**Background**

Landscaping and forestry contractors move stone, timber and small plant over ground that a truck can't cross, through gateways that a dumper won't pass. They need a flat-deck diesel carrier on rubber tracks, steered by radio by someone who walks beside it.

**Goals**

- Carry 3,000 kg on a flat deck with at least 1.9 × 1.0 m of usable area, no more than 650 mm above the ground.
- Climb 25 degrees laden, and drive onto a ramp of that angle without touching at either end.
- Turn on the spot, laden, on dry concrete.
- Travel at 2 km/h or more on the level.
- Keep mean ground pressure below 65 kPa laden.
- Supply two double-acting hydraulic services for tools, with at least 12 l/min at 170 bar, through 3/8 inch ISO 7241-A couplers.
- Work four hours of mixed duty on one filling.
- Stop and hold by itself if the radio, the engine or the electric supply fails.
- Offer strap points along both sides, at most 400 mm apart, each for a 10 kN upward pull.
- Offer two towing points at the open end of the deck, each for 24.5 kN along the machine.

**Constraints**

- Overall length up to 3.4 m and width up to 1.35 m, over everything that stands out.
- Mass up to 1,600 kg ready to work, for the customers' trailers.
- At least 220 mm of ground clearance over the middle half metre of its width.
- The deck takes the customers' 70 mm square stakes.
- The electrical system is 12 V.
- It lives outdoors in mud and rain, from -10 to 40 °C.
- Daily fluid checks need no tools.
- Volume is 40 machines a year, and the works cost should stay below €24,000 each. Processes and suppliers are open.

The designer's answer:

## What 4.3 tonnes asks of two tracks

I specify 1,200 kg for the machine, but the pieces add up to about 1,330 kg dry. I size everything for the heavier figure: 4,330 kg laden, or 42.5 kN.

- **Slope:** 42.5 × sin 25° = 18 kN, so 9 kN a track plus rolling drag.
- **Turn on concrete:** with friction of 0.7, a 1,550 mm track on the ground and 910 mm between tracks, each track pulls 0.7 × 42.5 × 1,550 / (4 × 910) = 12.7 kN. With 4% rolling drag, that is 2,320 N m at the sprocket's 172 mm pitch radius.
- **Uneven ground:** two diagonal corners may carry everything, 21 kN each.

The turn, not the slope, sizes the drives.

## Choices that the limits settle

| Choice | Taken | Alternative | Why it loses |
|---|---|---|---|
| Engine's place | Behind the deck | Under it | The engine is 530 mm high. Above a 261 mm belly and under an 85 mm deck, it lifts the deck to about 875 mm |
| Track width | 250 mm | 200 mm | 42.5 kN / (2 × 0.20 × 1.55 m²) = 69 kPa |
| Travel motors | Two-speed, 22 and 9 cm³ | One speed | 22 cm³ alone gives 1 km/h; 9 cm³ alone gives 1,110 N m |
| Oil supply | Tandem gear pump and valve bank | Two variable piston pumps | The works cost; the gear pump also feeds the tools |
| Track frames | Welded plate | Castings | Patterns spread over only 80 frames a year |

The engine pack overhangs the tracks by a good half metre. Its floor steps up toward the rear so that a ramp still clears it.

## Turning on concrete sizes the drives

Each bought drive has a 44:1 planetary gearbox, so it takes 968 cm³ a turn in the slow range. At 88% efficiency it gives 2,400 N m at 180 bar and 2,700 N m at the 200 bar relief. The turn's 2,320 N m leaves 3% below the rating. With friction of 0.8 it would ask about 2,630 N m, so this stays open: the drives need a larger slow-range motor.

Each 5 cm³ pump section at 3,200 rpm and 90% delivers 14.4 l/min. In the fast range that is 36 rpm, or 2.4 km/h. Both sections at 200 bar ask 10 × 200 / (20π × 0.9) = 35 N m of a diesel rated at 48 N m.

The drive sits in a bored 20 mm plate. Two ribs run from the frame's end past the drive's axis and brace that plate against the track's pull.

## Keeping the track on when the sprocket leads

At 2,700 N m a track pulls 15.7 kN. When the deck end goes first, the sprocket leads and both runs at the idler carry that, so the idler is pushed with 31.4 kN. The recoil spring is therefore preloaded to 32 kN (64 mm at 497 N/mm). That clears the push by 1%, less than a spring's usual tolerance, so each one has to be measured and shimmed. The larger drive motor raises the push at the same relief pressure, and then needs a stronger spring too. After 20 mm more it reaches its stop at 42 kN and 680 MPa, or about 950 MPa with the coil's curvature, for which the wire's grade is still to be chosen.

A grease cylinder of 50 mm bore sets the tension. At the stop it sees 42 kN / 1,963 mm² = 214 bar.

Six rollers a side straddle the track's guide horns. If one roller takes a whole corner's 21 kN, each of its two taper bearings carries 10.6 kN, against a static rating of 33.5 kN.

## A chassis between the tracks

Two 8 mm plate rails with 16 mm caps stand 480 mm apart over their outer faces. Two 120 × 80 × 6 cross beams carry them to the track frames. The beams stand 830 mm apart, and the sprocket lies 370 mm beyond the nearer one. A corner's 21 kN under the sprocket therefore puts 21.2 × 1,200 / 830 = 31 kN on that beam, 219 mm outside the rail: 6.7 kN m / 55.3 cm³ = 122 MPa.

Six bolted cups set the deck on the rail caps, with 4.9 kN each under an even load. The foremost lies 564 mm ahead of a cross beam. Over the beam's notch the rail sees 2.77 kN m / 35.5 cm³ = 78 MPa.

Each track frame is dowelled and held by eight M16 bolts, all below the rails. The ground's push opens this joint at the bottom, which is where the bolts are.

The deck is a welded frame of hollow section under three 5 mm panels. The panels are screwed down, not welded, so that the hoses under them can be reached.

## What 40 machines a year does to the pieces

No press tool pays at this volume. Most pieces are flat laser-cut profiles, folded sheets or sawn lengths.

| Pieces | Material | Process | What it asks of the shape |
|---|---|---|---|
| Chassis, track frames, panels | S355 | Laser, weld | Flat profiles; mating holes finished in a jig after welding |
| Deck frame | S355 hollow section | Saw, drill, mill, weld | Square ends; rivet-nut seats cut after welding |
| Pack shell, tanks, covers | S235, 2 to 4 mm | Laser, brake | Inside bends of one thickness |
| Guard | S235 tube | Bend, cope | One bend radius per piece |
| Sprockets | Wear steel 450 HB | Laser, mill the bore | Flat plate, no hub |
| Rollers; axles | C45; 42CrMo4 | Turn | Round, with milled flats on the axles |
| Idlers | Ductile iron | Sand cast, turn | 2° draft, windowed web |
| Tail pipe, stay, heat shield | Stainless 304 | Bend, laser | Left bare in the heat |

Tracks, drives, bearings, engine, pump, valves, coolers, radio and electrical fittings are bought; the controller board is our own.

## Hoses, heat and a machine that stops itself

Four hoses a side leave through the pack's floor and are clipped over the cross beams. They pass a window in the rail and reach the drive under a folded guard. Hoses on the engine are looped or bent, because it moves on rubber mounts.

Radiator and oil cooler each cover a window of their own in the pack's sides, so both draw outside air.

The drives' brakes are closed by springs and opened by oil. The stop button and the radio receiver cut the supply to the valve coils. Each coil also has two switches in series, so one shorted switch starts no motion.

## Assembly and service

1. Weld and coat the frames, and build the track units.
2. Bolt the track units to the chassis and lever on the tracks.
3. Build the power pack on a stand, lower it onto the chassis and fasten it from below with eight M12 bolts.
4. Fit deck, panels and guard, then doors, lamps and belly covers.

Coolant and engine oil are checked, and fuel is filled, under one hinged lid. A monitor at the rear shows the fuel level. The hydraulic oil gauge shows through the pack's wall.

## Check against the brief

| Target | Result | Verdict |
|---|---|---|
| 3,000 kg | 78 MPa in the rails under an even load, 122 MPa in a cross beam with a corner's load under the sprocket | Rails on two diagonal corners to be worked out, then load-tested |
| Deck 1.9 × 1.0 m, up to 650 mm high | 2.13 × 1.15 m, 556 mm | Met |
| Climb 25° laden | Under 10 kN a track with 4% drag, against 14 kN rated | Met by calculation |
| 25° ramp | 30° at the pack, just under 29° at the hitch plate and tow eyes | Met |
| Turn on concrete | 2,320 of 2,400 N m, or about 2,350 with full tanks | Open; to be tested with the larger motor |
| 2 km/h | 2.4 km/h | Met by calculation |
| 65 kPa | 55 kPa | Met |
| Tool services | 14.4 l/min, 200 bar relief | Hose losses to be tested |
| Four hours | 15 l at about 2.4 l/h (8 kW mean) = 6 h | To be tested |
| Stops and holds | Spring brakes; 25° asks 1,540 N m each | To be tested |
| Strap points | 308 mm apart, about 130 MPa in the side rail | Spacing met; pull to be tested |
| Tow points, 24.5 kN | Ribs behind the hitch plate: 24.5 kN × 102 mm / 17,070 mm³ = 146 MPa with both eyes pulled | To be pull-tested |
| 3.4 × 1.35 m | 3.09 × 1.20 m, with tow eyes, stop button and bolt heads | Met |
| 1,600 kg | About 1,375 kg with fluids | Met by estimate; above my own 1,200 kg, which must be corrected |
| 220 mm clearance | 252 mm, at the lockers' inner edges | Met |
| 70 mm stakes | 72 mm pockets, less the tube's tolerance, inner seam and paint | Seam to be removed, pockets to be gauged |
| 12 V | All loads and the battery | Met |
| Outdoor use, -10 to 40 °C | Coated steel, sealed connectors; at 40 °C the oil cooler sheds 4.4 kW before hot oil halves the flow | Heat load to be worked out; rain, mud and cold start to be tested |
| Checks without tools | Lid, monitor and gauge | Met |
| €24,000 | Served by laser-cut pieces, the gear pump and bought tracks and drives | Not costed; needs a priced parts list |

Three weak spots remain:

- The turning margin is thin on very grippy ground, until the drives' slow range is enlarged.
- The recoil spring passes the rollers with only 6 mm of air, where mud may pack. A mud trial has to settle whether the frame needs rinsing openings there.
- The tail pipe runs 24 mm behind the vented wall cover, which whoever loads or straps the deck can touch. A shield for the silencer alone would leave 280 mm of this run bare, so the shield has a tongue, 120 mm wide, that reaches down to 4 mm above the lower edge of the wall's opening. The cover's lower handle sits beside the tongue, away from the pipe. The tongue stands 10 mm behind about a quarter of the vents. Before release, the temperatures of the cover and of the engine bay, which loses some of the vents' air, have to be measured.

design.py (build123d, millimetres) builds the pieces and their assembly, and ends with product, the parts list, where each made piece names the folder of its shop programs. Its other words: bodies: what moves as one, the first standing still; joins: how the copies of a body hold; joints: a tree, each at 0 in the pose drawn; stops: copies that meet at the end of a range; couples: gears, screws, belts and cables; rolls: how it runs on the floor; springs: their two ends; cables: drawn only; order: each copy with the way it comes from, and how far; show: about six seconds of the product at work; along: threaded on before the wire is fixed; carries: the load of its use; yearly: how many are made in a year; spec: the ratings, loads, sizes and flows of such a product; drives: what moves each axis; tools: tool points with their payload. Part 1 of 6:

FILE: design.py
"""Radio-controlled diesel crawler carrier for 3,000 kg. x runs from the power pack to the free end; sizes across are from the centre line."""
import math

from build123d import *


BOTH = (-1, 1)  # near side, far side
UP, DOWN, AHEAD, BACK, NEAR, FAR = (0, 0, 1), (0, 0, -1), (1, 0, 0), (-1, 0, 0), (0, -1, 0), (0, 1, 0)
PITCH = {3: 0.5, 4: 0.7, 5: 0.8, 6: 1, 8: 1.25, 10: 1.5, 12: 1.75, 16: 2, 20: 2.5}
CLEAR = {3: 3.4, 4: 4.5, 5: 5.5, 6: 6.6, 8: 9, 10: 11, 12: 13.5, 16: 17.5, 20: 22}
SINK = 2.24  # head of an ISO 10642 screw, in diameters
RIVET_NUT = {6: (9, 12, 13.5, 6.5), 8: (11, 14, 15, 8)}  # countersunk blind rivet nuts: hole, head, length as set, thread
SLIP, COLLAR_SLIP = 0.5, 0.2  # round a tube in its notch or hole, and in a thin plate that is welded on it
FLUID_PITCH = 1.5  # ports for oil and fuel are M12 x 1.5, ISO 9974-1

# Rubber track 250 x 72 x 58
TRACK_Y, TRACK_W, LINK, LINKS, TEETH = 455, 250, 72, 58, 15
SPROCKET_X, WHEELBASE, AXIS_Z = 750, 1550, 210
IDLER_X = SPROCKET_X - WHEELBASE
CARCASS_R, INNER_R, SEAT_R, HORN_R = 192, 152, 146, 132
CORD_R = TEETH * LINK / (2 * math.pi)

# Track frame
FRAME_T, FRAME_HALF, FRAME_X, FRAME_Z, FRAME_NOSE = 8, 90, (-885, 555), (76, 287), 110
INSIDE = FRAME_HALF - FRAME_T
GUIDE_X, GUIDE_W, GUIDE_H, GUIDE_DZ = (-875, -395), 15, 25, 43
PLUG_X, PLUG_DZ = [-862 + 50 * k for k in range(10)], 45.5
PAD_T, PAD_HALF, PAD_Z, PAD_TOP = 20, 110, 130, FRAME_Z[1] + FRAME_T + 6
END_X, RIB_T, RIB_H, RIB_L, RIB_DZ, RIB_SLOPE = FRAME_X[1] - 6, 12, 55, 220, 66, 13  # the ribs spread from the frame's end to pass the drive's flange
DRIVE_PLATE_R = 128
PAD_Y = TRACK_Y - FRAME_HALF
GREASE_COVER, GREASE_SCREWS, GREASE_T = (-330, -190, 180, 256), [(-318, 245), (-202, 191)], 2
RING_X, RING_Z, RING_OUT = (-570, 507), 272, 15
BULKHEAD_X, BULKHEAD_T = -80, 20
SKID_L, SKID_T = 280, 20  # a skid over each cross beam carries the top run past its flange, and the track sags between them

# Both kinds of wheel run on two taper roller bearings (ISO 355) back to back, greased for life behind a lip seal and a labyrinth.
# A bearing's sizes: bore, outside, width, cone's width, cup's width
SHIM_T, CUP_ANGLE = 0.5, 14  # shims are picked for 0.03 to 0.13 of end float: a roller's lie between collar and cones, inside the cages; an idler's go in last, under the circlips
SEAL_W, MOUTH, MAZE_GAP, MAZE_RIM, MAZE_OUT = 7, 13, 0.5, 4, 3.5  # the seal and the labyrinth lie in the wheel's mouth
SIDE_PLAY = 0.5  # a side, between a wheel's spacers and the plates, which are welded on setting bars
FLAT_CUTTER = 8  # leaves its radius where an axle's flats run out

# Rollers, on 30205 bearings; their waist clears the track's horns by 5.5
ROLLER_X = [-36 + s * dx for s in BOTH for dx in (100, 300, 488)]
ROLLER_R, ROLLER_HALF, WAIST_R, WAIST_HALF, WAIST_FILLET, ROLLER_BORE = 46, 78, 20.5, 33, 3, 31
ROLLER_Z = AXIS_Z - INNER_R + ROLLER_R
ROLLER_BEARING, ROLLER_SHIM, ROLLER_SEAL, ROLLER_COLLAR, ROLLER_FLATS = (25, 52, 16.25, 15, 13), 30, (35, 62), 30, 21
ROLLER_SEAT = ROLLER_HALF - MOUTH - ROLLER_BEARING[2]
ROLLER_CONE = ROLLER_HALF - MOUTH - ROLLER_BEARING[3]
STUB_D, STUB_PITCH, STUB_AT, STUB_END, STUB_RELIEF = 20, 1.5, FRAME_HALF - 2, FRAME_HALF + 23, (17.7, 3)  # the axle's threaded ends

# Idler on 32206 bearings, yoke, recoil spring and grease cylinder
ARM_T, ARM_H, ARM_IN, HEAD_X = 20, 60, 61, -618
RIM_HALF, RIM_R, WEB_HALF, HUB_R, HUB_HALF, IDLER_BORE, DRAFT = 13, 128, 8, 50, ARM_IN - SIDE_PLAY - MAZE_OUT, 44, 2
WINDOWS, WINDOW_R, WINDOW_D = 5, 90, 50
IDLER_BEARING, IDLER_SHIM, IDLER_SEAL, IDLER_COLLAR, IDLER_FLATS, IDLER_END = (30, 62, 21.25, 20, 17), 42, (40, 72), 36, 24, ARM_IN + ARM_T - 1
IDLER_SEAT = HUB_HALF - MOUTH - IDLER_BEARING[2]
IDLER_CONE = HUB_HALF - MOUTH - IDLER_BEARING[3]
CIRCLIP_T, CIRCLIP_GROOVE, CIRCLIP_RECESS = 1.5, (28.6, 1.6), (43, 11)  # DIN 471 30 x 1.5 in a recess of each idler spacer: its bore, and its floor's height
CIRCLIP_AT = HUB_HALF - MOUTH + CIRCLIP_RECESS[1] + SHIM_T
GROOVE_AT, COLLAR_GAP = CIRCLIP_AT + CIRCLIP_T - CIRCLIP_GROOVE[1], 0.5  # the cones thrust each circlip against its groove's outer flank, and stand clear of the collar
FORK_PIN, FORK_PIN_X = (8, 55), -19.5  # closes the yoke's fork behind the axle
SPRING_D, SPRING_WIRE, SPRING_COILS, SPRING_L, SPRING_FREE = 125, 25, 8, 318, 382  # 32 kN as fitted, over twice the track's peak pull of 15.7 kN; 42 kN on its stop; 6 clear of the rollers
RECOIL, SLACKEN, TIGHTEN = 20, 35, 20
SPIGOT_D, SPIGOT_L, COLLAR_D, COLLAR_L, BARREL_D, BARREL_L, BORE, BORE_AT, NIPPLE_AT = 73, 50, 100, 40, 76, 140, 50, 30, 22
SEAL_AT, SEAL_GROOVE, WIPER_AT, WIPER_GROOVE = BARREL_L - 18, (60, 8), BARREL_L - 6, (58, 4)  # for a 50 x 60 x 7 U-cup and a 50 x 58 wiper
SPRING_SEAT_T = 12
STOP_TUBE, STOP_L = (SPIGOT_D, 5), SPRING_L + SPRING_SEAT_T - SPIGOT_L - RECOIL  # sleeve and spigot centre the spring within 1
SPRING_X = HEAD_X + ARM_T
BARREL_X = SPRING_X + SPRING_L + SPRING_SEAT_T
PISTON_X = BARREL_X + BORE_AT + SLACKEN

# Travel drive and sprocket
DRIVE_SPIGOT, DRIVE_PCD, DRIVE_BOLTS, DRIVE_HUB, SPROCKET_PCD, SPROCKET_BOLTS = 140, 170, 8, 190, 218, 9
SPROCKET_T, TOOTH_R = 20, 178
DRIVE_SEAT = DRIVE_SPIGOT + 0.1
DRIVE_PORT_X, DRIVE_PORT_IN, DRIVE_PORT_UP = (-38, -12, 12, 38), 47, 50  # two working ports, case drain and speed pilot
ELBOW_UP, ELBOW_OUT = 45, 40  # the hoses leave the drive inward, 50 below the track's top run
DRIVE_HOSE_Z = AXIS_Z + DRIVE_PORT_UP + ELBOW_UP
HOSE_GUARD, HOSE_GUARD_Z, HOSE_GUARD_T, HOSE_GUARD_BOLTS = (66, 90), (270, 334, 374), 4, [(s * 32, 358) for s in BOTH]  # half length and reach; skirt, roof and flange

# Chassis
RAIL_Y, RAIL_T, RAIL_Z, RAIL_END = 240, 8, (258, 455), 1338
RAIL_HOLE_D, RAIL_HOLE_AT = 100, (-1000, 350)  # between the power pack and the track, on the rail's neutral axis
CAP_X, CAP_W, CAP_T = (-890, RAIL_END), 72, 16
BEAM_X, BEAM, FLANGE_T = (-450, 380), (120, 80, 6), 18
FLANGE_Z, FLANGE_BOLTS = 162, [(s * 85, z) for s in BOTH for z in (186, 234)]  # all under the rails, where a driver reaches them
DOWEL, DOWEL_Z = (16, 40), (186, 226)  # the rear dowel stands in a hole and the front one in a slot
DOWEL_SEAT, DOWEL_HOLE = DOWEL[0] - 0.02, DOWEL[0] + 0.2
TIE_X = (-640, 0, 950)
TIE_WINDOW, RAIL_WINDOW = (-180, 180, 335, 415, 25), (SPROCKET_X - 54, SPROCKET_X + 54, DRIVE_HOSE_Z - 17, DRIVE_HOSE_Z + 17, 16)  # for hoses and cables
BRACE_X, BRACE_Z, BRACE_LAND = (-1292, -520), 276, 90  # the cross brace under the power pack's overhang
BUNDLE_Y, CLIP_D, CLIP_FOOT, CLIP_UP = (70, 132), (40, 46), 34, 24  # each drive's four hoses are clipped to both cross beams
BELLY_X, BELLY_L, BELLY_T, BELLY_DX, BELLY_DY = (-865, -35, 855), 690, 3, 320, 170
MOUNT_X, MOUNT_HALF, MOUNT_T, MOUNT_DY, RUNNER_T = (-1408, -1225), 45, 12, 35, 8
HITCH_T, HITCH_HALF, HITCH_Z, EYE_Y, EYE_Z = 12, 245, 300, 130, 380
HITCH_RIB_W, HITCH_RIB_DZ = 80, 32
RAIL_IN = RAIL_Y - RAIL_T

# Lockers, lamps and hinges
LOCKER = [(912, 444), (1015, 252), (1205, 252), (1262, 285), (1262, 444)]
LOCKER_Y, LOCKER_T, WING_T = 570, 4, 8
DOOR_X, DOOR_Z, DOOR_T, LATCH_X, LATCH_THROW, LATCH_DZ = (1021, 1250), (262, 440), 3, 1190, 14, 25
DOOR_MID = sum(DOOR_Z) / 2
LAMP_Y, LAMP_Z, LAMP_EARS = 365, 418, 88
MARKER_Y, MARKER_Z, MARKER = 530, 420, (70, 22, 22)
HINGE_L, HINGE_T, HINGE_HOLE = 50, 6, 15
LAMP_HOLE, GROMMET_D, LATCH_PLAY = (1150, 400), 24, 0.5

# Deck
DECK_Z, DECK_X, DECK_Y, DECK_H, PANEL_T, TUBE_WALL, TUBE_R = 556, (-1020, 1340), 580, 80, 5, 4, 2
EDGE_W, CROSS_W, POCKET_W = 40, 60, 80
DECK_TOP = DECK_Z - PANEL_T
DECK_MID = DECK_TOP - DECK_H / 2
CROSS_X, BEARER_Y = (-855, -112, 568), 212
CUP_X, CUP_D, CUP_DEPTH, CUP_STEM = (-496, 224, 944), 60, 21, 34
DRAIN_DX, GUARD_SLEEVE, SIDE_SLEEVE = 110, (20, 3), (30, 4)
POCKET_X, POCKET_Y = (-774, -216, 664, 1214), 460
POCKET_DRAIN, STAKE_PIN = 22, (13, 40)  # the hole in a pocket's floor; a stake's pin hole and its height
SEAM_Y, SEAM_DX = [s * y for s in BOTH for y in (75, 220, 370, 510)], 14
EDGE_SCREW_X = (-775, -625, -475, -325, -190, -40, 92, 224, 356, 488, 640, 785, 930, 1075, 1220)
END_SCREW_Y = [s * y for s in BOTH for y in (68, 200, 335, 468)]
BEARER_DX = ((74, 219), (65, 197), (74, 219))
HOOK_X, HOOK_STEP, HOOKS, HOOK_DZ, TIE_HOLE = -810, 308, 7, -33, 22
SIDE_BOLT_X, SMALL_HOLE_X = 1125, (-965, -903)
END_HOOK_Y, END_HOLE_Y, END_SMALL_Y = (-430, -143, 143, 430), (-290, 0, 290), (-382, 382)
PANEL_Y, PANEL_CUT, PANEL_END = 573, 54, 1333

# Guard
POST_X, POST_Y, HOOP, HOOP_R, HOOP_KNEE, HOOP_TOP, HOOP_FLAT = -820, 538, (33.7, 3.2), 85, 1116, 1207, 325
BAR, BAR_Z = (26.9, 2.6), (676, 1026)
WING_X, WING_KNEE, WING_LEAN, WING_R, RUNG_Z = -975, 805, 40, 65, 720
FOOT_X, FOOT_Y, FOOT_T, FOOT_BOLT_X, FOOT_BOLT_Y = (-998, -795), (510, 578), 8, (-935, -875), 557
FOOT_TOP = DECK_TOP + FOOT_T

# Power pack shell
PACK_X, PACK_Y, PACK_Z, PACK_T, COVER_T = (-1601, -1040), 580, 1068, 4, 2
PACK_IN, WALL_X = PACK_Y - PACK_T, PACK_X[1]
FLOOR_Z, KEEL_Z, ROOF_Z, BACK_X, CHAMFER = 406, 364, 1064, -1597, 70
PAN = [(BACK_X, 484), (-1548, FLOOR_Z), (-1355, FLOOR_Z), (-1310, KEEL_Z), (-1135, KEEL_Z), (WALL_X, 495)]
ROOF = [(BACK_X + CHAMFER, ROOF_Z), (BACK_X, ROOF_Z - CHAMFER)]
LIP_X, BAND_Y = -1110, 510
SILL_X, SILL, SILL_END = (-1478, -1134), 50, 595
SILL_TOP = FLOOR_Z + PACK_T + SILL
HOOD_X, HOOD_Y, LID_X, LID_Y, LID_HINGE_Y = -1060, 545, -1405, (-70, 480), (-14, 424)
HOOD_SCREWS = [(x, s * 530) for s in BOTH for x in (-1495, -1140)] + [(-1088, y) for y in (-470, -157, 157, 470)]
REAR_SCREWS = [(s * 530, z) for s in BOTH for z in (530, 745, 955)] + [(s * 170, 960) for s in BOTH]
GRILLE = [(-1578, 508), (-1140, 508), (-1066, 582), (-1066, 1024), (-1084, 1042), (-1504, 1042), (-1578, 968)]
GRILLE_FIELD = [(-1527, 576), (-1509, 558), (-1167, 558), (-1112, 613), (-1112, 979), (-1130, 997), (-1472, 997), (-1527, 942)]
GRILLE_BARS, BAR_HALF = (1958, 2236), 25  # each bar rises at 45 degrees from this height over x = 0
GRILLE_SCREWS = [(-1492, 1024), (-1110, 1024), (-1084, 810), (-1170, 526), (-1548, 526), (-1560, 738)]
MESH_D, MESH_STEP = 9, 12  # coarser than perforated stock, so that the laser cuts it
WALL_COVER = [(-548, 505), (322, 505), (322, 672), (300, 695), (228, 708), (228, 750), (213, 765), (-95, 765), (-95, 1000), (-135, 1040), (-505, 1040), (-548, 997)]
WALL_OPENING = [(-512, 524), (280, 524), (280, 666), (205, 666), (205, 728), (-135, 728), (-135, 1000), (-488, 1000), (-512, 976)]
WALL_COVER_SCREWS = [(-480, 1020), (-318, 1020), (-155, 1020), (-113, 878), (48, 747), (245, 686), (302, 535), (-532, 747), (-532, 535)]
VENT_FIELD, VENT_BAR = [(-485, 580), (-150, 580), (-150, 780), (-167, 797), (-375, 797), (-375, 850), (-445, 912), (-485, 912)], 1035
SHIELD_SCREWS, SHIELD_GAP = [(-315, 965), (-240, 893), (-315, 822), (-345, 550), (-255, 550)], 10
HANDLES, HANDLE_HOLES, LOCK_Y = [(-30, 708), (-440, 548)], 58, sum(LID_HINGE_Y) / 2
LOCK_UP, LOCK_CUP, LOCK_PLUG, LOCK_SCREWS = 60, (-32, 10, -17, 17), (28, 0), [(-39, 0), (38, -15)]
TANK_SCREWS, EAR_SCREWS = [(243, 1002), (243, 730)], [(-82, 1002), (32, 1002)]
VALVE_SCREWS, HORN_SCREWS, WALL_MESH = [(470, 1002), (470, 730)], [(552, 634), (552, 530)], [(335, 512), (515, 512), (515, 655), (335, 655)]
GAUGE_Y, GAUGE_Z, GAUGE_HALF, GAUGE_END, DRAIN_Y, DRAIN_Z = 88, (796, 1002), 26, 14, (180, 218), 970
DRAIN_SLOT, BANJO_H, BANJO_OUT = (136, 233, DRAIN_Z - 15, DRAIN_Z + 15, 14), 32, 22  # gauge and drain couplers seal on the tank's own sockets, and stand out through the wall
COUPLER_Y, COUPLER_Z, COUPLER_OUT = (350, 390, 430, 470), 965, 42
STOP_AT = (480, 830)
AERIAL_AT, KEY_AT, MONITOR_AT, MONITOR_D = (480, 905), (405, 830), (405, 905), 52
ISOLATOR_AT, ISOLATOR_X, SWITCH_HOLE = (-5, 540), -1568, 22.3  # beside the battery's positive post, well away from the fuel
ISOLATOR_BODY, ISOLATOR_STUDS, ISOLATOR_BOOT = (52, 45), 14, (22, 25)  # two M10 studs, with their lugs and nuts under boots
HOSE_HOLE = (-1290, -1170, 48, 172)
SUMP_PLUG_AT, SUMP_HOLE = (-1266, -130), 60  # the engine's oil drains through the keel

# Engine and pump, from the middle of the flywheel housing's face
ENGINE = (sum(SILL_X) / 2, -20, 600)
FOOT_DX, ENGINE_FEET_Y, ENGINE_FOOT_T, FAN_UP = (SILL_X[1] - SILL_X[0]) / 2, (-350, -92), 12, 170
BELL_D, BELL_H, BELL_HOLES, BELL_T = 62, 30, 85, 3  # captive mounts; the flywheel end's carry 72% and are that much stiffer, so all sink 1.4 and stop after 3 more
HOUSING_D, HOUSING_PILOT, HOUSING_PCD = 356, 314.3, 333.4  # SAE 5 flywheel housing
FLYWHEEL_RECESS, FLYWHEEL_PCD, PLATE_Y = 215.9, 200, -30  # 6.5 inch flywheel
PUMP_PILOT, PUMP_BOLTS, PUMP_SPLINE, ADAPTOR_T, ADAPTOR_STEP = 82.55, 106.4, (8, 31.8), 12, 3  # SAE A pump flange and SAE J744 16-4 shaft
HUB_TEETH, HUB_SCREW = (8, 22), 15  # from the flywheel's face
SILENCER_AT, CLEANER_AT, SEAT_DY = (110, -250, 262), (-115, -230, 272), 34
SILENCER_DRUM, CLEANER_DRUM = (72, 52, 100, 270), (-85, 48, 112, 260)  # from the manifold: across, up, diameter and length
INTAKE_AT, INTAKE_X, INTAKE_D, BOOT_D, BOOT_GRIP = (-330, 890), -1575, 46, 90, 11  # the air cleaner breathes through the rear cover
OUTLET_AT, OUTLET_D, OUTLET_GRIP = (-1099, -300, 844), 35, 25  # the silencer's socket for the tail pipe
TAIL_PIPE, TAIL_R, TAIL_X, TAIL_Z, TAIL_GAP = (32, 1.5), 64, -1080, (400, 700, 790), 12  # its end and its two bends; the air round it in the pan
TAIL_STAY_X, TAIL_STAY_Z, TAIL_STAY_T, TAIL_STAY_HALF, TAIL_BOLTS = ENGINE[0] + 108, (535, 570), 3, 42, [(OUTLET_AT[1] + s * 30, 548) for s in BOTH]  # on the crankcase
DIPSTICK = [(-94, -120, 10), (-242, -120, 80), (-242, -25, 260), (-242, -25, 378)]  # the oil filler and dipstick tube ends under the service lid
RADIATOR_Y, RADIATOR_PIN, RADIATOR_BUSH = -540, 12, (20, 36, 8)  # it stands in rubber bushes
RADIATOR_SEAL, SEAL_STRIP = (ENGINE[0] - 184, ENGINE[0] + 184, 540, 998), (14, 16.5)  # foam round its window, 22 thick and drawn squeezed
COOLANT_OUT, COOLANT_IN = (-1370, -532, 495), (-1216, -430, 505)  # radiator's and engine's stubs look down, for a looped hose
STAYS, STAY_BUFFER = [(ENGINE[0] + s * 120, 1022) for s in BOTH], (25, 20)  # and two rubber buffers hold its top to the pack's side
HEADER, HEADER_CAP, HEADER_BOLTS = (-1455, -1335, -72, -10, 955, 1034), (-1432, -42), [(-1435, 938), (-1317, 995)]  # coolant is filled here, under the service lid

# Tanks, valves and electrics
TANK_Z, TANK_T, BOSS_L, BOSS_D, SOCKET_HOLE, NECK = 700, 3, 16, 24, 20, (36, 1.5, 46)
OIL_X, OIL_Y, OIL_H = (-1460, WALL_X - PACK_T - BOSS_L), (10, 304), 320  # 30 l of oil in 35.6 l
BREATHER_AT, OIL_CAP_AT = (sum(OIL_X) / 2, sum(OIL_Y) / 2), (-1431, 60)  # in the middle the breather stays in the air on 30 degrees either way; the filler is sealed
STRAINER_AT, FILTER_AT, FILTER_BOLTS, BAFFLE = (-1100, 42), (-1180, 245), 50, (-1340, 135, 960)  # the baffle's free end, place and top
STRAINER_L, SUCTION_THREAD, SUCTION_Z, SUCTION_D, BARB_L = 18, (27, 2, 12), 580, 34, 45  # a ball valve hangs under the strainer
OIL_DRAIN_AT, CASE_DRAINS, SENSOR_AT = (-1240, 30), [(-1200, 165), (-1200, 201)], (-1160, 100)
HATCH_AT, HATCH_HOLE, HATCH_D, HATCH_PCD, HATCH_T, GASKET_T, GASKET_SET = (-1365, 215), 120, 170, 148, 4, 2, 1.6  # for cleaning
TRAY_X, TRAY_Y, TRAY_T = (-1570, -1098), (15, 570), 4
TRAY_TOP = SILL_TOP + TRAY_T
TRAY_BOLTS = [(x, y) for x in SILL_X for y in (312, 490)]
LEG_AT, LEG_HALF, LEG_FLANGE, LUG_T, LUG_H, LEG_BOLT = (-1378, 160), 95, 22, 5, 38, (60, 680)  # the oil tank's leg is bolted from the rear
FUEL_FOOT_Y, FUEL_FOOT_X, FUEL_BOLT_X, FUEL_FOOT = (395, 548), (-1556, -1218), (-1542, -1232), (40, 10)  # the fuel tank stands on the tray on two flat bars
FUEL_X, FUEL_Y, FUEL_Z, FUEL_H = (-1515, -1246), (324, 572), TRAY_TOP + FUEL_FOOT[1], 250  # 15 l
FUEL_CAP_AT, FILLER, FILLER_L, FUEL_TAPS = (-1465, 352), (42, 3), 220, [(-1335, 497), (-1335, 535)]  # feed and return
SENDER_AT, SPILL_AT, SPILL_RIM, SPILL_Z, SPILL_H = (-1340, 365), (-1455, 358), (88.9, 3.2), 905, 40  # level sender, and the spill tray round the filler
SPILL_DRAIN_AT, SPILL_HOSE_AT, SPILL_HOLE = (-1429, 352), (-1429, 315), 20  # it drains through tray and pan to the ground
COOLER_X, COOLER_Z, COOLER_CORE, COOLER_FAN = (-1530, -1246), (728, 1014), 63, (230, 55)
FAR_WINDOW = (-1200, -1110, 640, 990, 40)  # beside the cooler, for the engine bay's air
COOLER_SCREWS = [(x, z) for x in (COOLER_X[0] + 20, COOLER_X[1] - 20) for z in (COOLER_Z[0] + 9, COOLER_Z[1] - 9)]
VALVE_AT, VALVE_FEET, VALVE_FOOT_T, VALVE_PLATE_T = (440, 790), (122, 38), 8, 10
SECTION_Y, RETURN_Y, PORT_X, PORT_Z = (350, 395, 440, 485), 527, -1165, (812, 768)
RETURN_ELBOW = (-1185, 800)
BATTERY_AT, BATTERY, LEDGE_H, LEDGE_W = (-1474, 172), (175, 242, 190), 10, 6  # case L2 with a B13 foot
CLAMP_DX, CLAMP_DY, CLAMP_T, MAT_T, CRADLE_T = -38, 135, 8, 3, 12  # the clamps squeeze the foam mat by a third
PANEL_BOSSES, ELECTRIC_T = [(y, z) for y in (OIL_Y[0] + 16, OIL_Y[1] - 16) for z in (735, 985)], 3
ELECTRIC_X = OIL_X[0] - BOSS_L - ELECTRIC_T
BOX_AT, BOX, BOX_EARS, BOX_LID_SCREWS = (150, 875), (206, 150, 50), (113, 45), (96, 68)
BOARD, BOARD_T, BOARD_HOLES, BOARD_UP, BOARD_OVER = (176, 104), 1.6, [(x, s * 47) for x in (-83, -28, 28, 83) for s in BOTH], 10, 12
SOCKET_X, SOCKET_Y = {"SUPPLY": -70, "RELAYS": -52, "VALVES": -7, "LAMPS": 35, "RADIO": 46.5, "ENGINE": 69}, -33  # on the board
CONNECTOR_X, CONNECTOR_UP, CONNECTOR_L, PLUG_L = dict(zip(SOCKET_X, range(-80, 81, 32))), 32, 22, 68  # M23 connectors in the box's lower wall
RECEIVER_AT, RECEIVER_EARS, FUSE_BOX_AT, FUSE_BOX_EARS, RELAY_POST_X = (150, 1005), 92, (420, 650), 78, -1532
FUEL_FILTER_AT, FILTER_EAR, HORN_AT = (-108, -295, -10), 20, (480, 585)  # the fuel filter hangs on the crankcase

# Rubber-lined clips, DIN 3016, on M8 screws; a clip's loop lies beside its screw
CLIP_BORES, CLIP_T, CLIP_REACH, CLIP_LIFT = {"Lead clip": 10, "Loom clip": 16, "Pressure hose clip": 28}, 1.6, 12, 2
LANE_SCREWS = {"earth": ((85, 215), 755, -1), "feed": ((30, 270), 755, 1), "glow": ((30, 270), 803, -1)}  # on the electrics plate: y, z, and the loop under or over them
FUEL_CLIP_AT, SILL_CLIPS, PRESSURE_CLIP_AT = (-1355, 150), [(y, 427) for y in (-20, -140)], (-1200, 271)
TANK_CLIPS, HOUSING_CLIPS, HOUSING_CLIP_Y, HOUSING_PAD = [(x, 270) for x in (-1330, -1220)], (135, 90, 45), -18, 4  # under the oil tank; degrees round the flywheel housing


def at(point, z=UP, x=None):
    """The place at a point whose own Z, and X if given, lie along these directions."""
    return Location(Plane(origin=point, z_dir=z, x_dir=x or (FAR if abs(z[0]) > 0.9 else AHEAD)))


def side(s, outer, t, x=0, z=0):
    """The place of a plate drawn in x and z, on side s, with its outer face this far from the centre line."""
    return at((x, outer if s > 0 else t - outer, z), NEAR)


def ring(d, count, first=0):
    return [(d / 2 * math.cos(a), d / 2 * math.sin(a)) for a in (math.radians(first + 360 * k / count) for k in range(count))]


def corners(dx, dy):
    return [(a * dx, b * dy) for a in BOTH for b in BOTH]


def outline(points, r=0):
    """A polygon with rounded corners; a third number is that corner's own radius."""
    with BuildSketch() as s:
        Polygon(*[p[:2] for p in points], align=None)
        for p in points:
            if radius := p[2] if len(p) > 2 else r:
                fillet(s.vertices().sort_by_distance((p[0], p[1], 0))[0], radius)
    return s.sketch


def oblong(x0, x1, y0, y1, r=0):
    return outline([(x0, y0), (x1, y0), (x1, y1), (x0, y1)], r)


def folded(points, t):
    """The section of a sheet that lies to the left of this line (to the right if t is negative), bent at one thickness inside."""
    line = [Vector(*p) for p in points]
    ways = [(b - a).normalized() for a, b in zip(line, line[1:])]
    near, far = [], []
    for p, a, b in zip(line, ways[:1] + ways, ways + ways[-1:]):
        q = p + Vector(-a.Y - b.Y, a.X + b.X) * (t / (1 + a.dot(b)))
        turn = a.cross(b).Z * t
        radii = (0, 0) if abs(turn) < 1e-6 else (2, 1) if turn > 0 else (1, 2)
        near.append((p.X, p.Y, radii[0] * abs(t)))
        far.append((q.X, q.Y, radii[1] * abs(t)))
    return outline(near + far[::-1])


def mesh(field, bars=()):
    """Centres of staggered holes in a polygon, clear of the bars that rise across it."""
    def inside(x, y):
        return sum((b > y) != (d > y) and x < a + (y - b) * (c - a) / (d - b) for (a, b), (c, d) in zip(field, field[1:] + field[:1])) % 2

    (x0, x1), (y0, y1) = [(min(v), max(v)) for v in zip(*field)]
    rise, r = MESH_STEP * math.sqrt(3) / 2, MESH_D / 2
    grid = [(x0 + r + MESH_STEP * (i + j % 2 / 2), y0 + r + rise * j) for j in range(int((y1 - y0) / rise) + 1) for i in range(int((x1 - x0) / MESH_STEP) + 1)]
    return [(x, y) for x, y in grid if all(inside(x + a, y + b) for a, b in corners(2, 2)) and all(abs(y - x - c) / math.sqrt(2) > BAR_HALF + 2 for c in bars)]


def holes(d, points):
    """Round holes in the open sketch."""
    with Locations(*points):
        Circle(d / 2, mode=Mode.SUBTRACT)


def perforated(sketch, centres):
    """The sketch with a field of vent holes."""
    face = sketch.face()
    return Face(face.outer_wire(), [*face.inner_wires(), *(Wire.make_circle(MESH_D / 2, Plane(c)) for c in centres)])


def drill(d, depth, points, axis=UP, point=False):
    """Holes into the open part, from points on a face that looks along the axis; a blind one may end in the drill's point."""
    with Locations(*[at(p, axis) for p in points]):
        Cylinder(d / 2, depth, align=(Align.CENTER, Align.CENTER, Align.MAX), mode=Mode.SUBTRACT)
        if point:
            with Locations((0, 0, -depth)):
                Cone(0, d / 2, d / 2 * math.tan(math.radians(20)), align=(Align.CENTER, Align.CENTER, Align.MAX), mode=Mode.SUBTRACT)


def countersink(d, depth, points):
    with Locations(*points):
        CounterSinkHole(CLEAR[d] / 2, SINK * d / 2, depth, 90)


def nut_seat(d, t, points, axis=UP):
    """Countersunk holes for rivet nuts, through a wall of the open part."""
    with Locations(*[at(p, axis) for p in points]):
        CounterSinkHole(RIVET_NUT[d][0] / 2, RIVET_NUT[d][1] / 2, t, 90)


def block(x0, x1, y0, y1, z0, z1, r=0, mode=Mode.ADD):
    """A block of the open part, with its upright edges rounded."""
    extrude(Plane.XY.offset(z0) * oblong(x0, x1, y0, y1, r), z1 - z0, dir=UP, mode=mode)


def rod(d, start, axis, length, mode=Mode.ADD):
    with Locations(at(start, axis)):
        Cylinder(d / 2, length, align=(Align.CENTER, Align.CENTER, Align.MIN), mode=mode)


def hexagon(flats, start, axis, length, mode=Mode.ADD):
    extrude(at(start, axis) * outline(ring(flats / math.cos(math.pi / 6), 6)), length, dir=axis, mode=mode)


def spun(points, start=(0, 0, 0), axis=UP, mode=Mode.ADD):
    """A body of the open part, revolved from (radius, height) points."""
    revolve(at(start, axis) * (Plane.XZ * outline(points)), Axis(start, axis), mode=mode)


def mirrored(points):
    """A whole turning profile from its upper half."""
    return points + [(p[0], -p[1], *p[2:]) for p in points[::-1]]


def plate(section, t, cuts=(), bores=(), seats=(), under=False):
    """A flat plate from z = 0 up: its outline, the sketches cut from it, (diameter, centres) of its round holes, and (thread, centres) of its rivet nuts."""
    with BuildPart() as p:
        with BuildSketch():
            add(section)
            for cut in cuts:
                add(cut, mode=Mode.SUBTRACT)
            for d, points in bores:
                holes(d, points)
        extrude(amount=t)
        for d, points in seats:
            nut_seat(d, t, [(x, y, 0 if under else t) for x, y in points], DOWN if under else UP)
    return p.part


def fold(points, t, y0, y1):
    """A folded sheet of the open part, drawn in x and z."""
    extrude(Plane.XZ.offset(-y0) * folded(points, t), y1 - y0, dir=FAR)


def box_section(w, h, wall):
    with BuildSketch() as s:
        RectangleRounded(w, h, wall + TUBE_R)
        RectangleRounded(w - 2 * wall, h - 2 * wall, TUBE_R, mode=Mode.SUBTRACT)
    return s.sketch


def box_tube(w, h, x0, x1, wall=TUBE_WALL):
    """A length of hollow section in the open part, along x."""
    extrude(Plane.YZ.offset(x0) * box_section(w, h, wall), x1 - x0, dir=AHEAD)


# ---------------------------------------------------------------- Chassis

def make_chassis_rail():
    low, high = RAIL_Z
    rear, front = FLOOR_Z - MOUNT_T, KEEL_Z - MOUNT_T
    w = BEAM[0] / 2 + SLIP
    notches = [p for x in BEAM_X for p in ((x - w, low, 0), (x - w, low + BEAM[1], 5), (x + w, low + BEAM[1], 5), (x + w, low, 0))]
    edge = [(-1480, 362), (-1300, low), *notches, (1200, low), (RAIL_END, HITCH_Z + 30, 0), (RAIL_END, high, 0), (-1050, high), (-1125, front), (-1316, front), (-1362, rear), (-1480, rear)]
    return plate(outline(edge, 8), RAIL_T, [oblong(*RAIL_WINDOW)], [(RAIL_HOLE_D, [RAIL_HOLE_AT]), (GROMMET_D, [LAMP_HOLE]), (CLEAR[8], [(SPROCKET_X + x, z) for x, z in HOSE_GUARD_BOLTS])])


def make_rail_cap():
    return plate(oblong(*CAP_X, -CAP_W / 2, CAP_W / 2, 5), CAP_T, bores=[(16, [(x, 0) for x in CUP_X]), (20, [(x + DRAIN_DX, 0) for x in CUP_X])])


def make_chassis_tie():
    return plate(oblong(-RAIL_IN, RAIL_IN, RAIL_Z[0] + 30, RAIL_Z[1] - 6), RAIL_T, [oblong(*TIE_WINDOW)])


def make_chassis_brace():
    """Two crossed diagonals that keep the rails from swaying under the power pack; a socket wrench reaches the pack's bolts through its two holes."""
    x, end = (BRACE_X[1] - BRACE_X[0]) / 2, 30
    reach = [(MOUNT_X[1] - sum(BRACE_X) / 2, s * (RAIL_Y - RAIL_T / 2 - MOUNT_DY)) for s in BOTH]
    crotch = RAIL_IN * BRACE_LAND / (2 * x - BRACE_LAND)
    half = [(x, RAIL_IN - end, 0), (x, RAIL_IN, 0), (x - BRACE_LAND, RAIL_IN, 0), (0, crotch), (BRACE_LAND - x, RAIL_IN, 0), (-x, RAIL_IN, 0), (-x, RAIL_IN - end, 0)]
    waist = BRACE_LAND / 2
    return plate(outline([(waist, 0), *half, (-waist, 0), *[(a, -b, *r) for a, b, *r in half[::-1]]], 25), RAIL_T, bores=[(32, reach)])


def make_mount_tie():
    return plate(oblong(-RAIL_IN, RAIL_IN, RAIL_Z[0] + 8, KEEL_Z - MOUNT_T - 8), RAIL_T)


def make_hose_guard():
    """Roofs a travel drive's hoses between the rail and the track; y runs outward from the rail."""
    (half, reach), (skirt, roof, top), t = HOSE_GUARD, HOSE_GUARD_Z, HOSE_GUARD_T
    with BuildPart() as p:
        fold([(half, skirt), (half, roof), (-half, roof), (-half, skirt)], t, 2 * t, reach)
        extrude(Plane.YZ * folded([(0, top), (0, roof - t), (reach, roof - t)], t), half - 4 * t, both=True)
        nut_seat(8, t, [(x, 0, z) for x, z in HOSE_GUARD_BOLTS], NEAR)
    return p.part


def make_cross_beam():
    half = PAD_Y - PAD_T - FLANGE_T
    with BuildPart() as p:
        box_tube(*BEAM[:2], -half, half, BEAM[2])
        drill(6, BEAM[2], [(y + s * CLIP_FOOT, 0, BEAM[1] / 2) for y, s in zip(BUNDLE_Y, BOTH)])
    return p.part


def make_beam_flange():
    top, w = RAIL_Z[0] + BEAM[1] + 8, BEAM[0] / 2 + 12
    edge = outline([(-PAD_HALF, FLANGE_Z), (PAD_HALF, FLANGE_Z), (PAD_HALF, PAD_TOP), (w, top), (-w, top), (-PAD_HALF, PAD_TOP)], 15)
    return plate(edge, FLANGE_T, [Pos(0, DOWEL_Z[1]) * SlotOverall(DOWEL_HOLE + 10, DOWEL_HOLE + 0.2)], [(CLEAR[16], FLANGE_BOLTS), (DOWEL_HOLE, [(0, DOWEL_Z[0])]), (20, [(0, RAIL_Z[0] + 18)])])


def mount_plate(hole):
    return plate(oblong(-MOUNT_HALF, MOUNT_HALF, -58, 58, 8), MOUNT_T, bores=[(hole, [(0, s * MOUNT_DY) for s in BOTH])])


def make_pack_mount():
    return mount_plate(CLEAR[12])


def make_belly_strap():
    return plate(oblong(-20, 20, -RAIL_IN, RAIL_IN), RAIL_T, bores=[(8, [(0, s * BELLY_DY) for s in BOTH])])


def make_belly_cover():
    half = RAIL_IN - 8
    return plate(oblong(-BELLY_L / 2, BELLY_L / 2, -half, half, 15), BELLY_T, bores=[(CLEAR[8], corners(BELLY_DX, BELLY_DY)), (20, [(0, 0)])])


def make_hitch_plate():
    half, cut = HITCH_HALF, 40
    edge = outline([(-half, RAIL_Z[1]), (-half, HITCH_Z + cut), (cut - half, HITCH_Z), (half - cut, HITCH_Z), (half, HITCH_Z + cut), (half, RAIL_Z[1])], 6)
    slots = [oblong(s * 211 - 15, s * 211 + 15, EYE_Z - 38, EYE_Z + 42, 14) for s in BOTH]
    pattern = [(s * y, EYE_Z + dz) for s in BOTH for y in (43, EYE_Y) for dz in (-52, 52)]
    return plate(edge, HITCH_T, slots, [(13, pattern), (17, [(0, EYE_Z)]), (CLEAR[20], [(s * EYE_Y, EYE_Z) for s in BOTH])])


def make_hitch_rib():
    """Carries the tow eyes' pull to the rails; it is cut back behind the hitch plate's slots."""
    return plate(outline(mirrored([(-HITCH_RIB_W, RAIL_IN), (-25, RAIL_IN), (-25, RAIL_IN - 36, 10), (0, RAIL_IN - 48)])), RAIL_T)


def make_locker_tub():
    half = (LOCKER_Y - RAIL_Y) / 2
    lamp = RAIL_Y + half - LAMP_Y
    x = LOCKER[-1][0]
    with BuildPart() as p:
        fold(LOCKER, LOCKER_T, -half, half)
        nut_seat(6, LOCKER_T, [(x, lamp + s * LAMP_EARS, LAMP_Z) for s in BOTH], AHEAD)
        drill(12.5, LOCKER_T, [(x, lamp, LAMP_Z), (x, RAIL_Y + half - MARKER_Y, MARKER_Z)], AHEAD)
        drill(10, LOCKER_T, [(1110, 0, LOCKER[1][1])], DOWN)  # drain
    return p.part


def make_far_locker_tub():
    with BuildPart() as p:
        add(mirror(make_locker_tub(), Plane.XZ, mode=Mode.PRIVATE))
    return p.part


def make_locker_top():
    half = (LOCKER_Y - RAIL_Y) / 2
    return plate(oblong(LOCKER[0][0] + LOCKER_T + 1, LOCKER[-1][0] - 2, -half, half), LOCKER_T)


def make_wing_plate():
    top = LOCKER[0][1] + LOCKER_T + 2
    edge = outline([(902, top, 4), (1010, 247), (1200, 247), (1240, 272, 30), (1322, 292, 22), (1346, 362, 25), (1280, 408, 20), (1286, top, 4)], 10)
    relief = [(x, DOOR_MID + dz, 3) for x, dz in ((1029, 23), (1016, 23), (1016, -23), (1029, -23))]  # for the hinge's nuts
    opening = outline([(1029, 273), (1190, 273), (1231, 300), (1231, 429), (1029, 429), *relief], 8)
    eye = outline([(1274, 304), (1308, 311), (1322, 354), (1274, 384)], 11)
    return plate(edge, WING_T, [opening, eye], [(5, [(DOOR_X[0] - 1 - HINGE_HOLE, DOOR_MID + s * HINGE_HOLE) for s in BOTH])])


def make_locker_door():
    (x0, x1), (z0, z1) = DOOR_X, DOOR_Z
    edge = outline([(x0, z0), (x1 - 55, z0, 30), (x1, z0 + 34, 30), (x1, z1), (x0, z1)], 18)
    latch = oblong(LATCH_X - 38.3, LATCH_X + 38.3, DOOR_MID - 17.3, DOOR_MID + 17.3, 4)
    return plate(edge, DOOR_T, [latch], [(CLEAR[5], [(x0 - 1 + HINGE_HOLE, DOOR_MID + s * HINGE_HOLE) for s in BOTH]), (3, [(LATCH_X, DOOR_MID + s * LATCH_DZ) for s in BOTH])])


def make_hinge_shim():
    return plate(oblong(-HINGE_L / 2, -2, -HINGE_L / 2, HINGE_L / 2, 4), DOOR_T, bores=[(CLEAR[5], [(-HINGE_HOLE, s * HINGE_HOLE) for s in BOTH])])


# ---------------------------------------------------------------- Track frame

def axle_slot(d, flats, length):
    """A slot for an axle's flats: its root bears on the journal at the origin, and its flared mouth lies down the y axis."""
    w, flare = (flats + SLIP) / 2, 3
    with BuildSketch() as s:
        Circle(d / 2 + 0.1)
        add(oblong(-w, w, -d, d), mode=Mode.INTERSECT)
        add(outline([(w, 0), (-w, 0), (-w, flare - length), (-w - 2 * flare, -flare - length), (w + 2 * flare, -flare - length), (w, flare - length)]))
    return s.sketch


def frame_plate(cuts=(), bores=()):
    (x0, x1), (z0, z1) = FRAME_X, FRAME_Z
    edge = outline([(x0, z0, FRAME_NOSE), (x1, z0, 5), (x1, z1), (x0, z1)])
    plugs = [(x, AXIS_Z + s * PLUG_DZ) for x in PLUG_X for s in BOTH]  # the guide rails are plug welded through these
    slots = [Pos(x, ROLLER_Z) * axle_slot(ROLLER_BEARING[0], ROLLER_FLATS, ROLLER_Z - z0) for x in ROLLER_X]  # under the nuts
    return plate(edge, FRAME_T, [*slots, *cuts], [(11, plugs), *bores])


def make_outer_plate():
    x0, x1 = GREASE_COVER[:2]
    return frame_plate([oblong(x0 + 6, x1 - 7, AXIS_Z - 14, AXIS_Z + 22, 14)], [(6, GREASE_SCREWS)])


def make_inner_plate():
    return frame_plate()


def make_frame_top():
    """It stands back from the side plates for its corner welds, and reaches their outer faces at the pads."""
    (x0, x1), half, slot, slot_end = FRAME_X, FRAME_HALF - 2, 30, -595
    rear, front = BEAM_X[0] + PAD_HALF, BEAM_X[1] - PAD_HALF
    edge = [(slot_end, slot, 20), (x0, slot), (x0, half), (slot_end - 30, half, 0), (slot_end - 20, FRAME_HALF, 0), (rear, FRAME_HALF, 0), (rear + 10, half, 0),
            (front - 10, half, 0), (front, FRAME_HALF, 0), (x1, FRAME_HALF)]
    return plate(outline(mirrored(edge), 4), FRAME_T)


def make_frame_end():
    return plate(oblong(-INSIDE, INSIDE, 134, FRAME_Z[1]), PAD_T)


def make_drive_rib():
    """Braces the drive plate against the track's pull, from the frame's end to beyond the drive's axis; y runs outward from the plate."""
    notch = FRAME_T + 1
    return plate(outline([(0, notch), (notch, notch), (notch, 0), (RIB_L, 0), (RIB_L, 10), (RIB_L - 70, RIB_H, 20), (0, RIB_H)]), RIB_T)


def make_bulkhead():
    return plate(oblong(-INSIDE, INSIDE, 156, FRAME_Z[1]), BULKHEAD_T, bores=[(CLEAR[12], [(0, AXIS_Z)])])


def make_guide_rail():
    with BuildPart() as p:
        block(*GUIDE_X, -GUIDE_W / 2, GUIDE_W / 2, -GUIDE_H / 2, GUIDE_H / 2)
    return p.part


def make_track_skid():
    half, high, foot, ramp = SKID_L / 2, AXIS_Z + SEAT_R - FRAME_Z[1] - FRAME_T, 40, 55
    arch = [(foot - half, 0), (foot + 30 - half, 24, 30), (half - foot - 30, 24, 30), (half - foot, 0)]
    return plate(outline([(-half, 0), *arch, (half, 0), (half, 25, 8), (half - ramp, high, 80), (ramp - half, high, 80), (-half, 25, 8)]), SKID_T)


def make_frame_pad():
    return plate(oblong(-PAD_HALF, PAD_HALF, FLANGE_Z - 5, PAD_TOP, 10), PAD_T, bores=[(16, FLANGE_BOLTS), (DOWEL_SEAT, [(0, DOWEL_Z[0])])])


def make_drive_plate():
    """Its flanks spread with the ribs."""
    x0, low, top, r, slope = BEAM_X[1] - PAD_HALF - SPROCKET_X, PAD_Z - AXIS_Z, PAD_TOP - AXIS_Z, DRIVE_PLATE_R, math.radians(RIB_SLOPE)
    nose = r / math.cos(slope) + r * math.tan(slope)
    knees = [(r - (nose - abs(z)) / math.tan(slope), z, 100) for z in (low, top)]
    edge = outline([(x0, low, 10), knees[0], (r, -nose, r - 2), (r, nose, r - 2), knees[1], (x0, top, 10)])
    flange = [(BEAM_X[1] - SPROCKET_X + dx, z - AXIS_Z) for dx, z in FLANGE_BOLTS]
    return plate(edge, PAD_T, bores=[(DRIVE_SEAT, [(0, 0)]), (CLEAR[12], ring(DRIVE_PCD, DRIVE_BOLTS, 22.5)), (16, flange), (DOWEL_SEAT, [(BEAM_X[1] - SPROCKET_X, DOWEL_Z[1] - AXIS_Z)])])


def make_grease_cover():
    return plate(oblong(*GREASE_COVER, 6), GREASE_T, bores=[(CLEAR[6], GREASE_SCREWS)])


# ---------------------------------------------------------------- Running gear

def seat_profile(bearing, seal, half, bore):
    """The upper half of a wheel's bore, from its mouth inward: the seal's seat and shoulder, the bearing's seat (N7), each with its lead-in, and a shoulder that clears the cage."""
    r, mouth, face = (bearing[1] - 0.02) / 2, seal[1] / 2, half - MOUTH
    seat = face - bearing[2]
    return [(mouth + 0.6, half), (mouth, half - 1), (mouth, face + 1), (r + 0.6, face + 1), (r, face), (r, seat), (r - 4, seat), (r - 4, seat - 3), (bore / 2, seat - 3)]


ROLLER_TREAD = [(WAIST_R, WAIST_HALF, WAIST_FILLET), (ROLLER_R, WAIST_HALF), (ROLLER_R, ROLLER_HALF - 2), (ROLLER_R - 2, ROLLER_HALF)]


def make_roller():
    with BuildPart() as p:
        spun(mirrored(ROLLER_TREAD + seat_profile(ROLLER_BEARING, ROLLER_SEAL, ROLLER_HALF, ROLLER_BORE)))
    return p.part

def axle_profile(bearing, seat, collar, end):
    """The upper half of an axle, from its collar to the end of its journal, which is g6, as the load stands still on the cones."""
    r = (bearing[0] - 0.01) / 2
    return [(collar / 2, seat), (r, seat), (r, end - 0.5), (r - 0.5, end)]


ROLLER_JOURNAL = axle_profile(ROLLER_BEARING, ROLLER_CONE - SHIM_T, ROLLER_COLLAR, STUB_AT)
IDLER_JOURNAL = axle_profile(IDLER_BEARING, IDLER_CONE - COLLAR_GAP, IDLER_COLLAR, IDLER_END)
STUB = [(STUB_D / 2, STUB_END - 1), (STUB_D / 2 - 1, STUB_END)]


def axle(profile, flats, inside):
    """Both ends have two flats, from just inside the plates that hold them."""
    end, r = profile[-1][1], FLAT_CUTTER / 2
    with BuildPart() as p:
        spun(mirrored(profile + [(0, end)]))
        for a, b in corners(1, 1):
            cut = oblong(*sorted((a * flats / 2, a * flats)), *sorted((b * (inside - 1 - r), b * (end + 2 * r))), r)
            extrude(Plane.XZ * cut, flats, both=True, mode=Mode.SUBTRACT)
    return p.part


def make_roller_axle():
    neck, wide = STUB_RELIEF[0] / 2, STUB_RELIEF[1]
    return axle(ROLLER_JOURNAL + [(neck, STUB_AT), (neck, STUB_AT + wide), (STUB_D / 2, STUB_AT + wide)] + STUB, ROLLER_FLATS, INSIDE)


def make_idler_axle():
    r, (groove, wide) = IDLER_JOURNAL[1][0], CIRCLIP_GROOVE
    notch = [(r, GROOVE_AT), (groove / 2, GROOVE_AT), (groove / 2, GROOVE_AT + wide), (r, GROOVE_AT + wide)]
    return axle(IDLER_JOURNAL[:2] + notch + IDLER_JOURNAL[2:], IDLER_FLATS, ARM_IN)


SPACER_L, SPACER_PRESS, SPACER_LEAD = MOUTH + MAZE_OUT, 0.03, 1.5  # 0.02 tight on the journal; a roller nut's 50 kN is 150 MPa on the spacer's nose and 230 on the axle's collar


def spacer_profile(seal):
    """From the bearing outward: the seal's land, a disc that runs in the wheel's mouth, and a rim that covers that gap."""
    land, disc, rim, step, face = seal[0] / 2, seal[1] / 2 - MAZE_GAP, seal[1] / 2 + MAZE_RIM, SEAL_W + 2, MOUTH + 2 * MAZE_GAP
    return [(land - 0.5, 0), (land, 1), (land, step), (disc, step), (disc, face), (rim, face), (rim, SPACER_L - SPACER_LEAD), (rim - SPACER_LEAD, SPACER_L)]


def spacer(bearing, seal, recess=None):
    r = (bearing[0] - SPACER_PRESS) / 2
    with BuildPart() as p:
        spun([(r, 0.5), (r + 0.5, 0), *spacer_profile(seal), (r, SPACER_L)])
        if recess:
            drill(recess[0], SPACER_L - recess[1], [(0, 0, SPACER_L)])
    return p.part


def make_roller_spacer():
    return spacer(ROLLER_BEARING, ROLLER_SEAL)


def make_idler_spacer():
    return spacer(IDLER_BEARING, IDLER_SEAL, CIRCLIP_RECESS)


def idler_casting(stock=0):
    """Hub, web and rim with their draft, in the open part; stock lies on the rim and the hub's faces."""
    lean = math.tan(math.radians(DRAFT))
    rim = [(SEAT_R + stock + RIM_HALF * lean, 0), (SEAT_R + stock, RIM_HALF)] if stock else [(SEAT_R, 0), (SEAT_R, RIM_HALF - 2), (SEAT_R - 2, RIM_HALF)]
    top = HUB_HALF + stock
    half = rim + [(RIM_R, RIM_HALF, 2), (RIM_R - 5, WEB_HALF, 4), (HUB_R, WEB_HALF, 8), (HUB_R - (top - WEB_HALF) * lean, top), (0, top)]
    spun(half + [(p[0], -p[1], *p[2:]) for p in half[:0:-1]])
    r = WINDOW_D / 2
    for x, y in ring(2 * WINDOW_R, WINDOWS, 90):
        spun([(0, -RIM_HALF), (r + RIM_HALF * lean, -RIM_HALF), (r, 0), (r + RIM_HALF * lean, RIM_HALF), (0, RIM_HALF)], (x, y, 0), mode=Mode.SUBTRACT)


def make_idler():
    with BuildPart() as p:
        idler_casting()
        spun(mirrored([(0, HUB_HALF)] + seat_profile(IDLER_BEARING, IDLER_SEAL, HUB_HALF, IDLER_BORE)), mode=Mode.SUBTRACT)
    return p.part


def make_yoke_arm():
    """The track presses the idler's axle into the root of its fork."""
    half, tip, x1 = ARM_H / 2, 45, HEAD_X - IDLER_X
    with BuildPart() as p:
        add(plate(outline([(-tip, -half, 8), (x1, -half), (x1, half), (-tip, half, 8)]), ARM_T, [Rot(0, 0, -90) * axle_slot(IDLER_BEARING[0], IDLER_FLATS, tip)]))
        drill(FORK_PIN[0], ARM_H, [(FORK_PIN_X, half, ARM_T / 2)], FAR)
    return p.part


def make_yoke_head():
    w, h, r = ARM_IN + ARM_T, ARM_H / 2, COLLAR_D / 2
    return plate(outline(mirrored([(w, h), (r, h), (r - 22, r + 2, 20), (22 - r, r + 2, 20), (-r, h), (-w, h)])), ARM_T, bores=[(21, [(0, 0)])])


def tube(size, length):
    with BuildPart() as p:
        rod(size[0], (0, 0, 0), UP, length)
        rod(size[0] - 2 * size[1], (0, 0, 0), UP, length, Mode.SUBTRACT)
    return p.part


def make_stop_sleeve():
    return tube(STOP_TUBE, STOP_L)


def make_recoil_spring():
    with BuildPart() as p:
        rod(SPRING_D, (0, 0, 0), UP, SPRING_L)
        rod(SPRING_D - 2 * SPRING_WIRE, (0, 0, 0), UP, SPRING_L, Mode.SUBTRACT)
    return p.part


def make_spring_seat():
    """Lies on the barrel's collar, and bears the whole of the spring's ground end."""
    return plate(Circle(SPRING_D / 2), SPRING_SEAT_T, bores=[(SPIGOT_D + 1, [(0, 0)])])


BARREL_FRONT = [(SPIGOT_D / 2 - 2, -SPIGOT_L), (SPIGOT_D / 2, 2 - SPIGOT_L), (SPIGOT_D / 2, 0), (COLLAR_D / 2 - 1, 0), (COLLAR_D / 2, 1)]
BARREL_BACK = [(COLLAR_D / 2, COLLAR_L - 1), (COLLAR_D / 2 - 1, COLLAR_L), (BARREL_D / 2, COLLAR_L), (BARREL_D / 2, BARREL_L - 1), (BARREL_D / 2 - 1, BARREL_L)]
BARREL_BORE = [(BORE / 2 + 1, BARREL_L), (BORE / 2, BARREL_L - 1), (BORE / 2, BORE_AT)]
TIE_THREAD, NIPPLE_FLAT, NIPPLE_FACE, GREASE_WAY, VALVE_SEAT = 44, COLLAR_D / 2 - 3, 28, 10, 6
VALVE_THREAD, VALVE_DEPTH = (16, 1.5, 18), 22  # the grease valve's cone shuts the way at the floor of its hole


def make_adjuster_barrel():
    d, pitch, thread = VALVE_THREAD
    face = [(NIPPLE_FLAT, 0, NIPPLE_AT)]
    with BuildPart() as p:
        spun([(0, -SPIGOT_L), *BARREL_FRONT, *BARREL_BACK, *BARREL_BORE, (0, BORE_AT)])
        for z, (groove, wide) in ((SEAL_AT, SEAL_GROOVE), (WIPER_AT, WIPER_GROOVE)):
            rod(groove, (0, 0, z), UP, wide, Mode.SUBTRACT)
        drill(20, TIE_THREAD, [(0, 0, -SPIGOT_L)], DOWN)
        drill(20 - PITCH[20], TIE_THREAD + 8, [(0, 0, -SPIGOT_L)], DOWN, point=True)
        drill(GREASE_WAY, BORE_AT - NIPPLE_AT + 4, [(0, 0, BORE_AT)], point=True)
        drill(NIPPLE_FACE, COLLAR_D / 2 - NIPPLE_FLAT, [(COLLAR_D / 2, 0, NIPPLE_AT)], AHEAD)
        drill(d, thread, face, AHEAD)
        drill(d - pitch, VALVE_DEPTH, face, AHEAD)
        drill(VALVE_SEAT, NIPPLE_FLAT, face, AHEAD, point=True)
    return p.part


PISTON_R, PISTON_END, PISTON_THREAD = (BORE - 0.08) / 2, BULKHEAD_X - PISTON_X, 20
PISTON_NOSE, BLEED_AT, BLEED_D = [(PISTON_R - 1.5, 0), (PISTON_R, 5)], 22, 4


def make_adjuster_piston():
    """A plunger, which guides the barrel. Pumped too far, its cross hole passes the seal and lets the grease out."""
    with BuildPart() as p:
        spun([(0, 0), *PISTON_NOSE, (PISTON_R, PISTON_END - 1), (PISTON_R - 1, PISTON_END), (0, PISTON_END)])
        drill(12, PISTON_THREAD, [(0, 0, PISTON_END)])
        drill(10.2, PISTON_THREAD + 6, [(0, 0, PISTON_END)], point=True)
        drill(GREASE_WAY, BLEED_AT + BLEED_D, [(0, 0, 0)], DOWN, point=True)
        drill(BLEED_D, PISTON_R, [(PISTON_R, 0, BLEED_AT)], AHEAD)
    return p.part
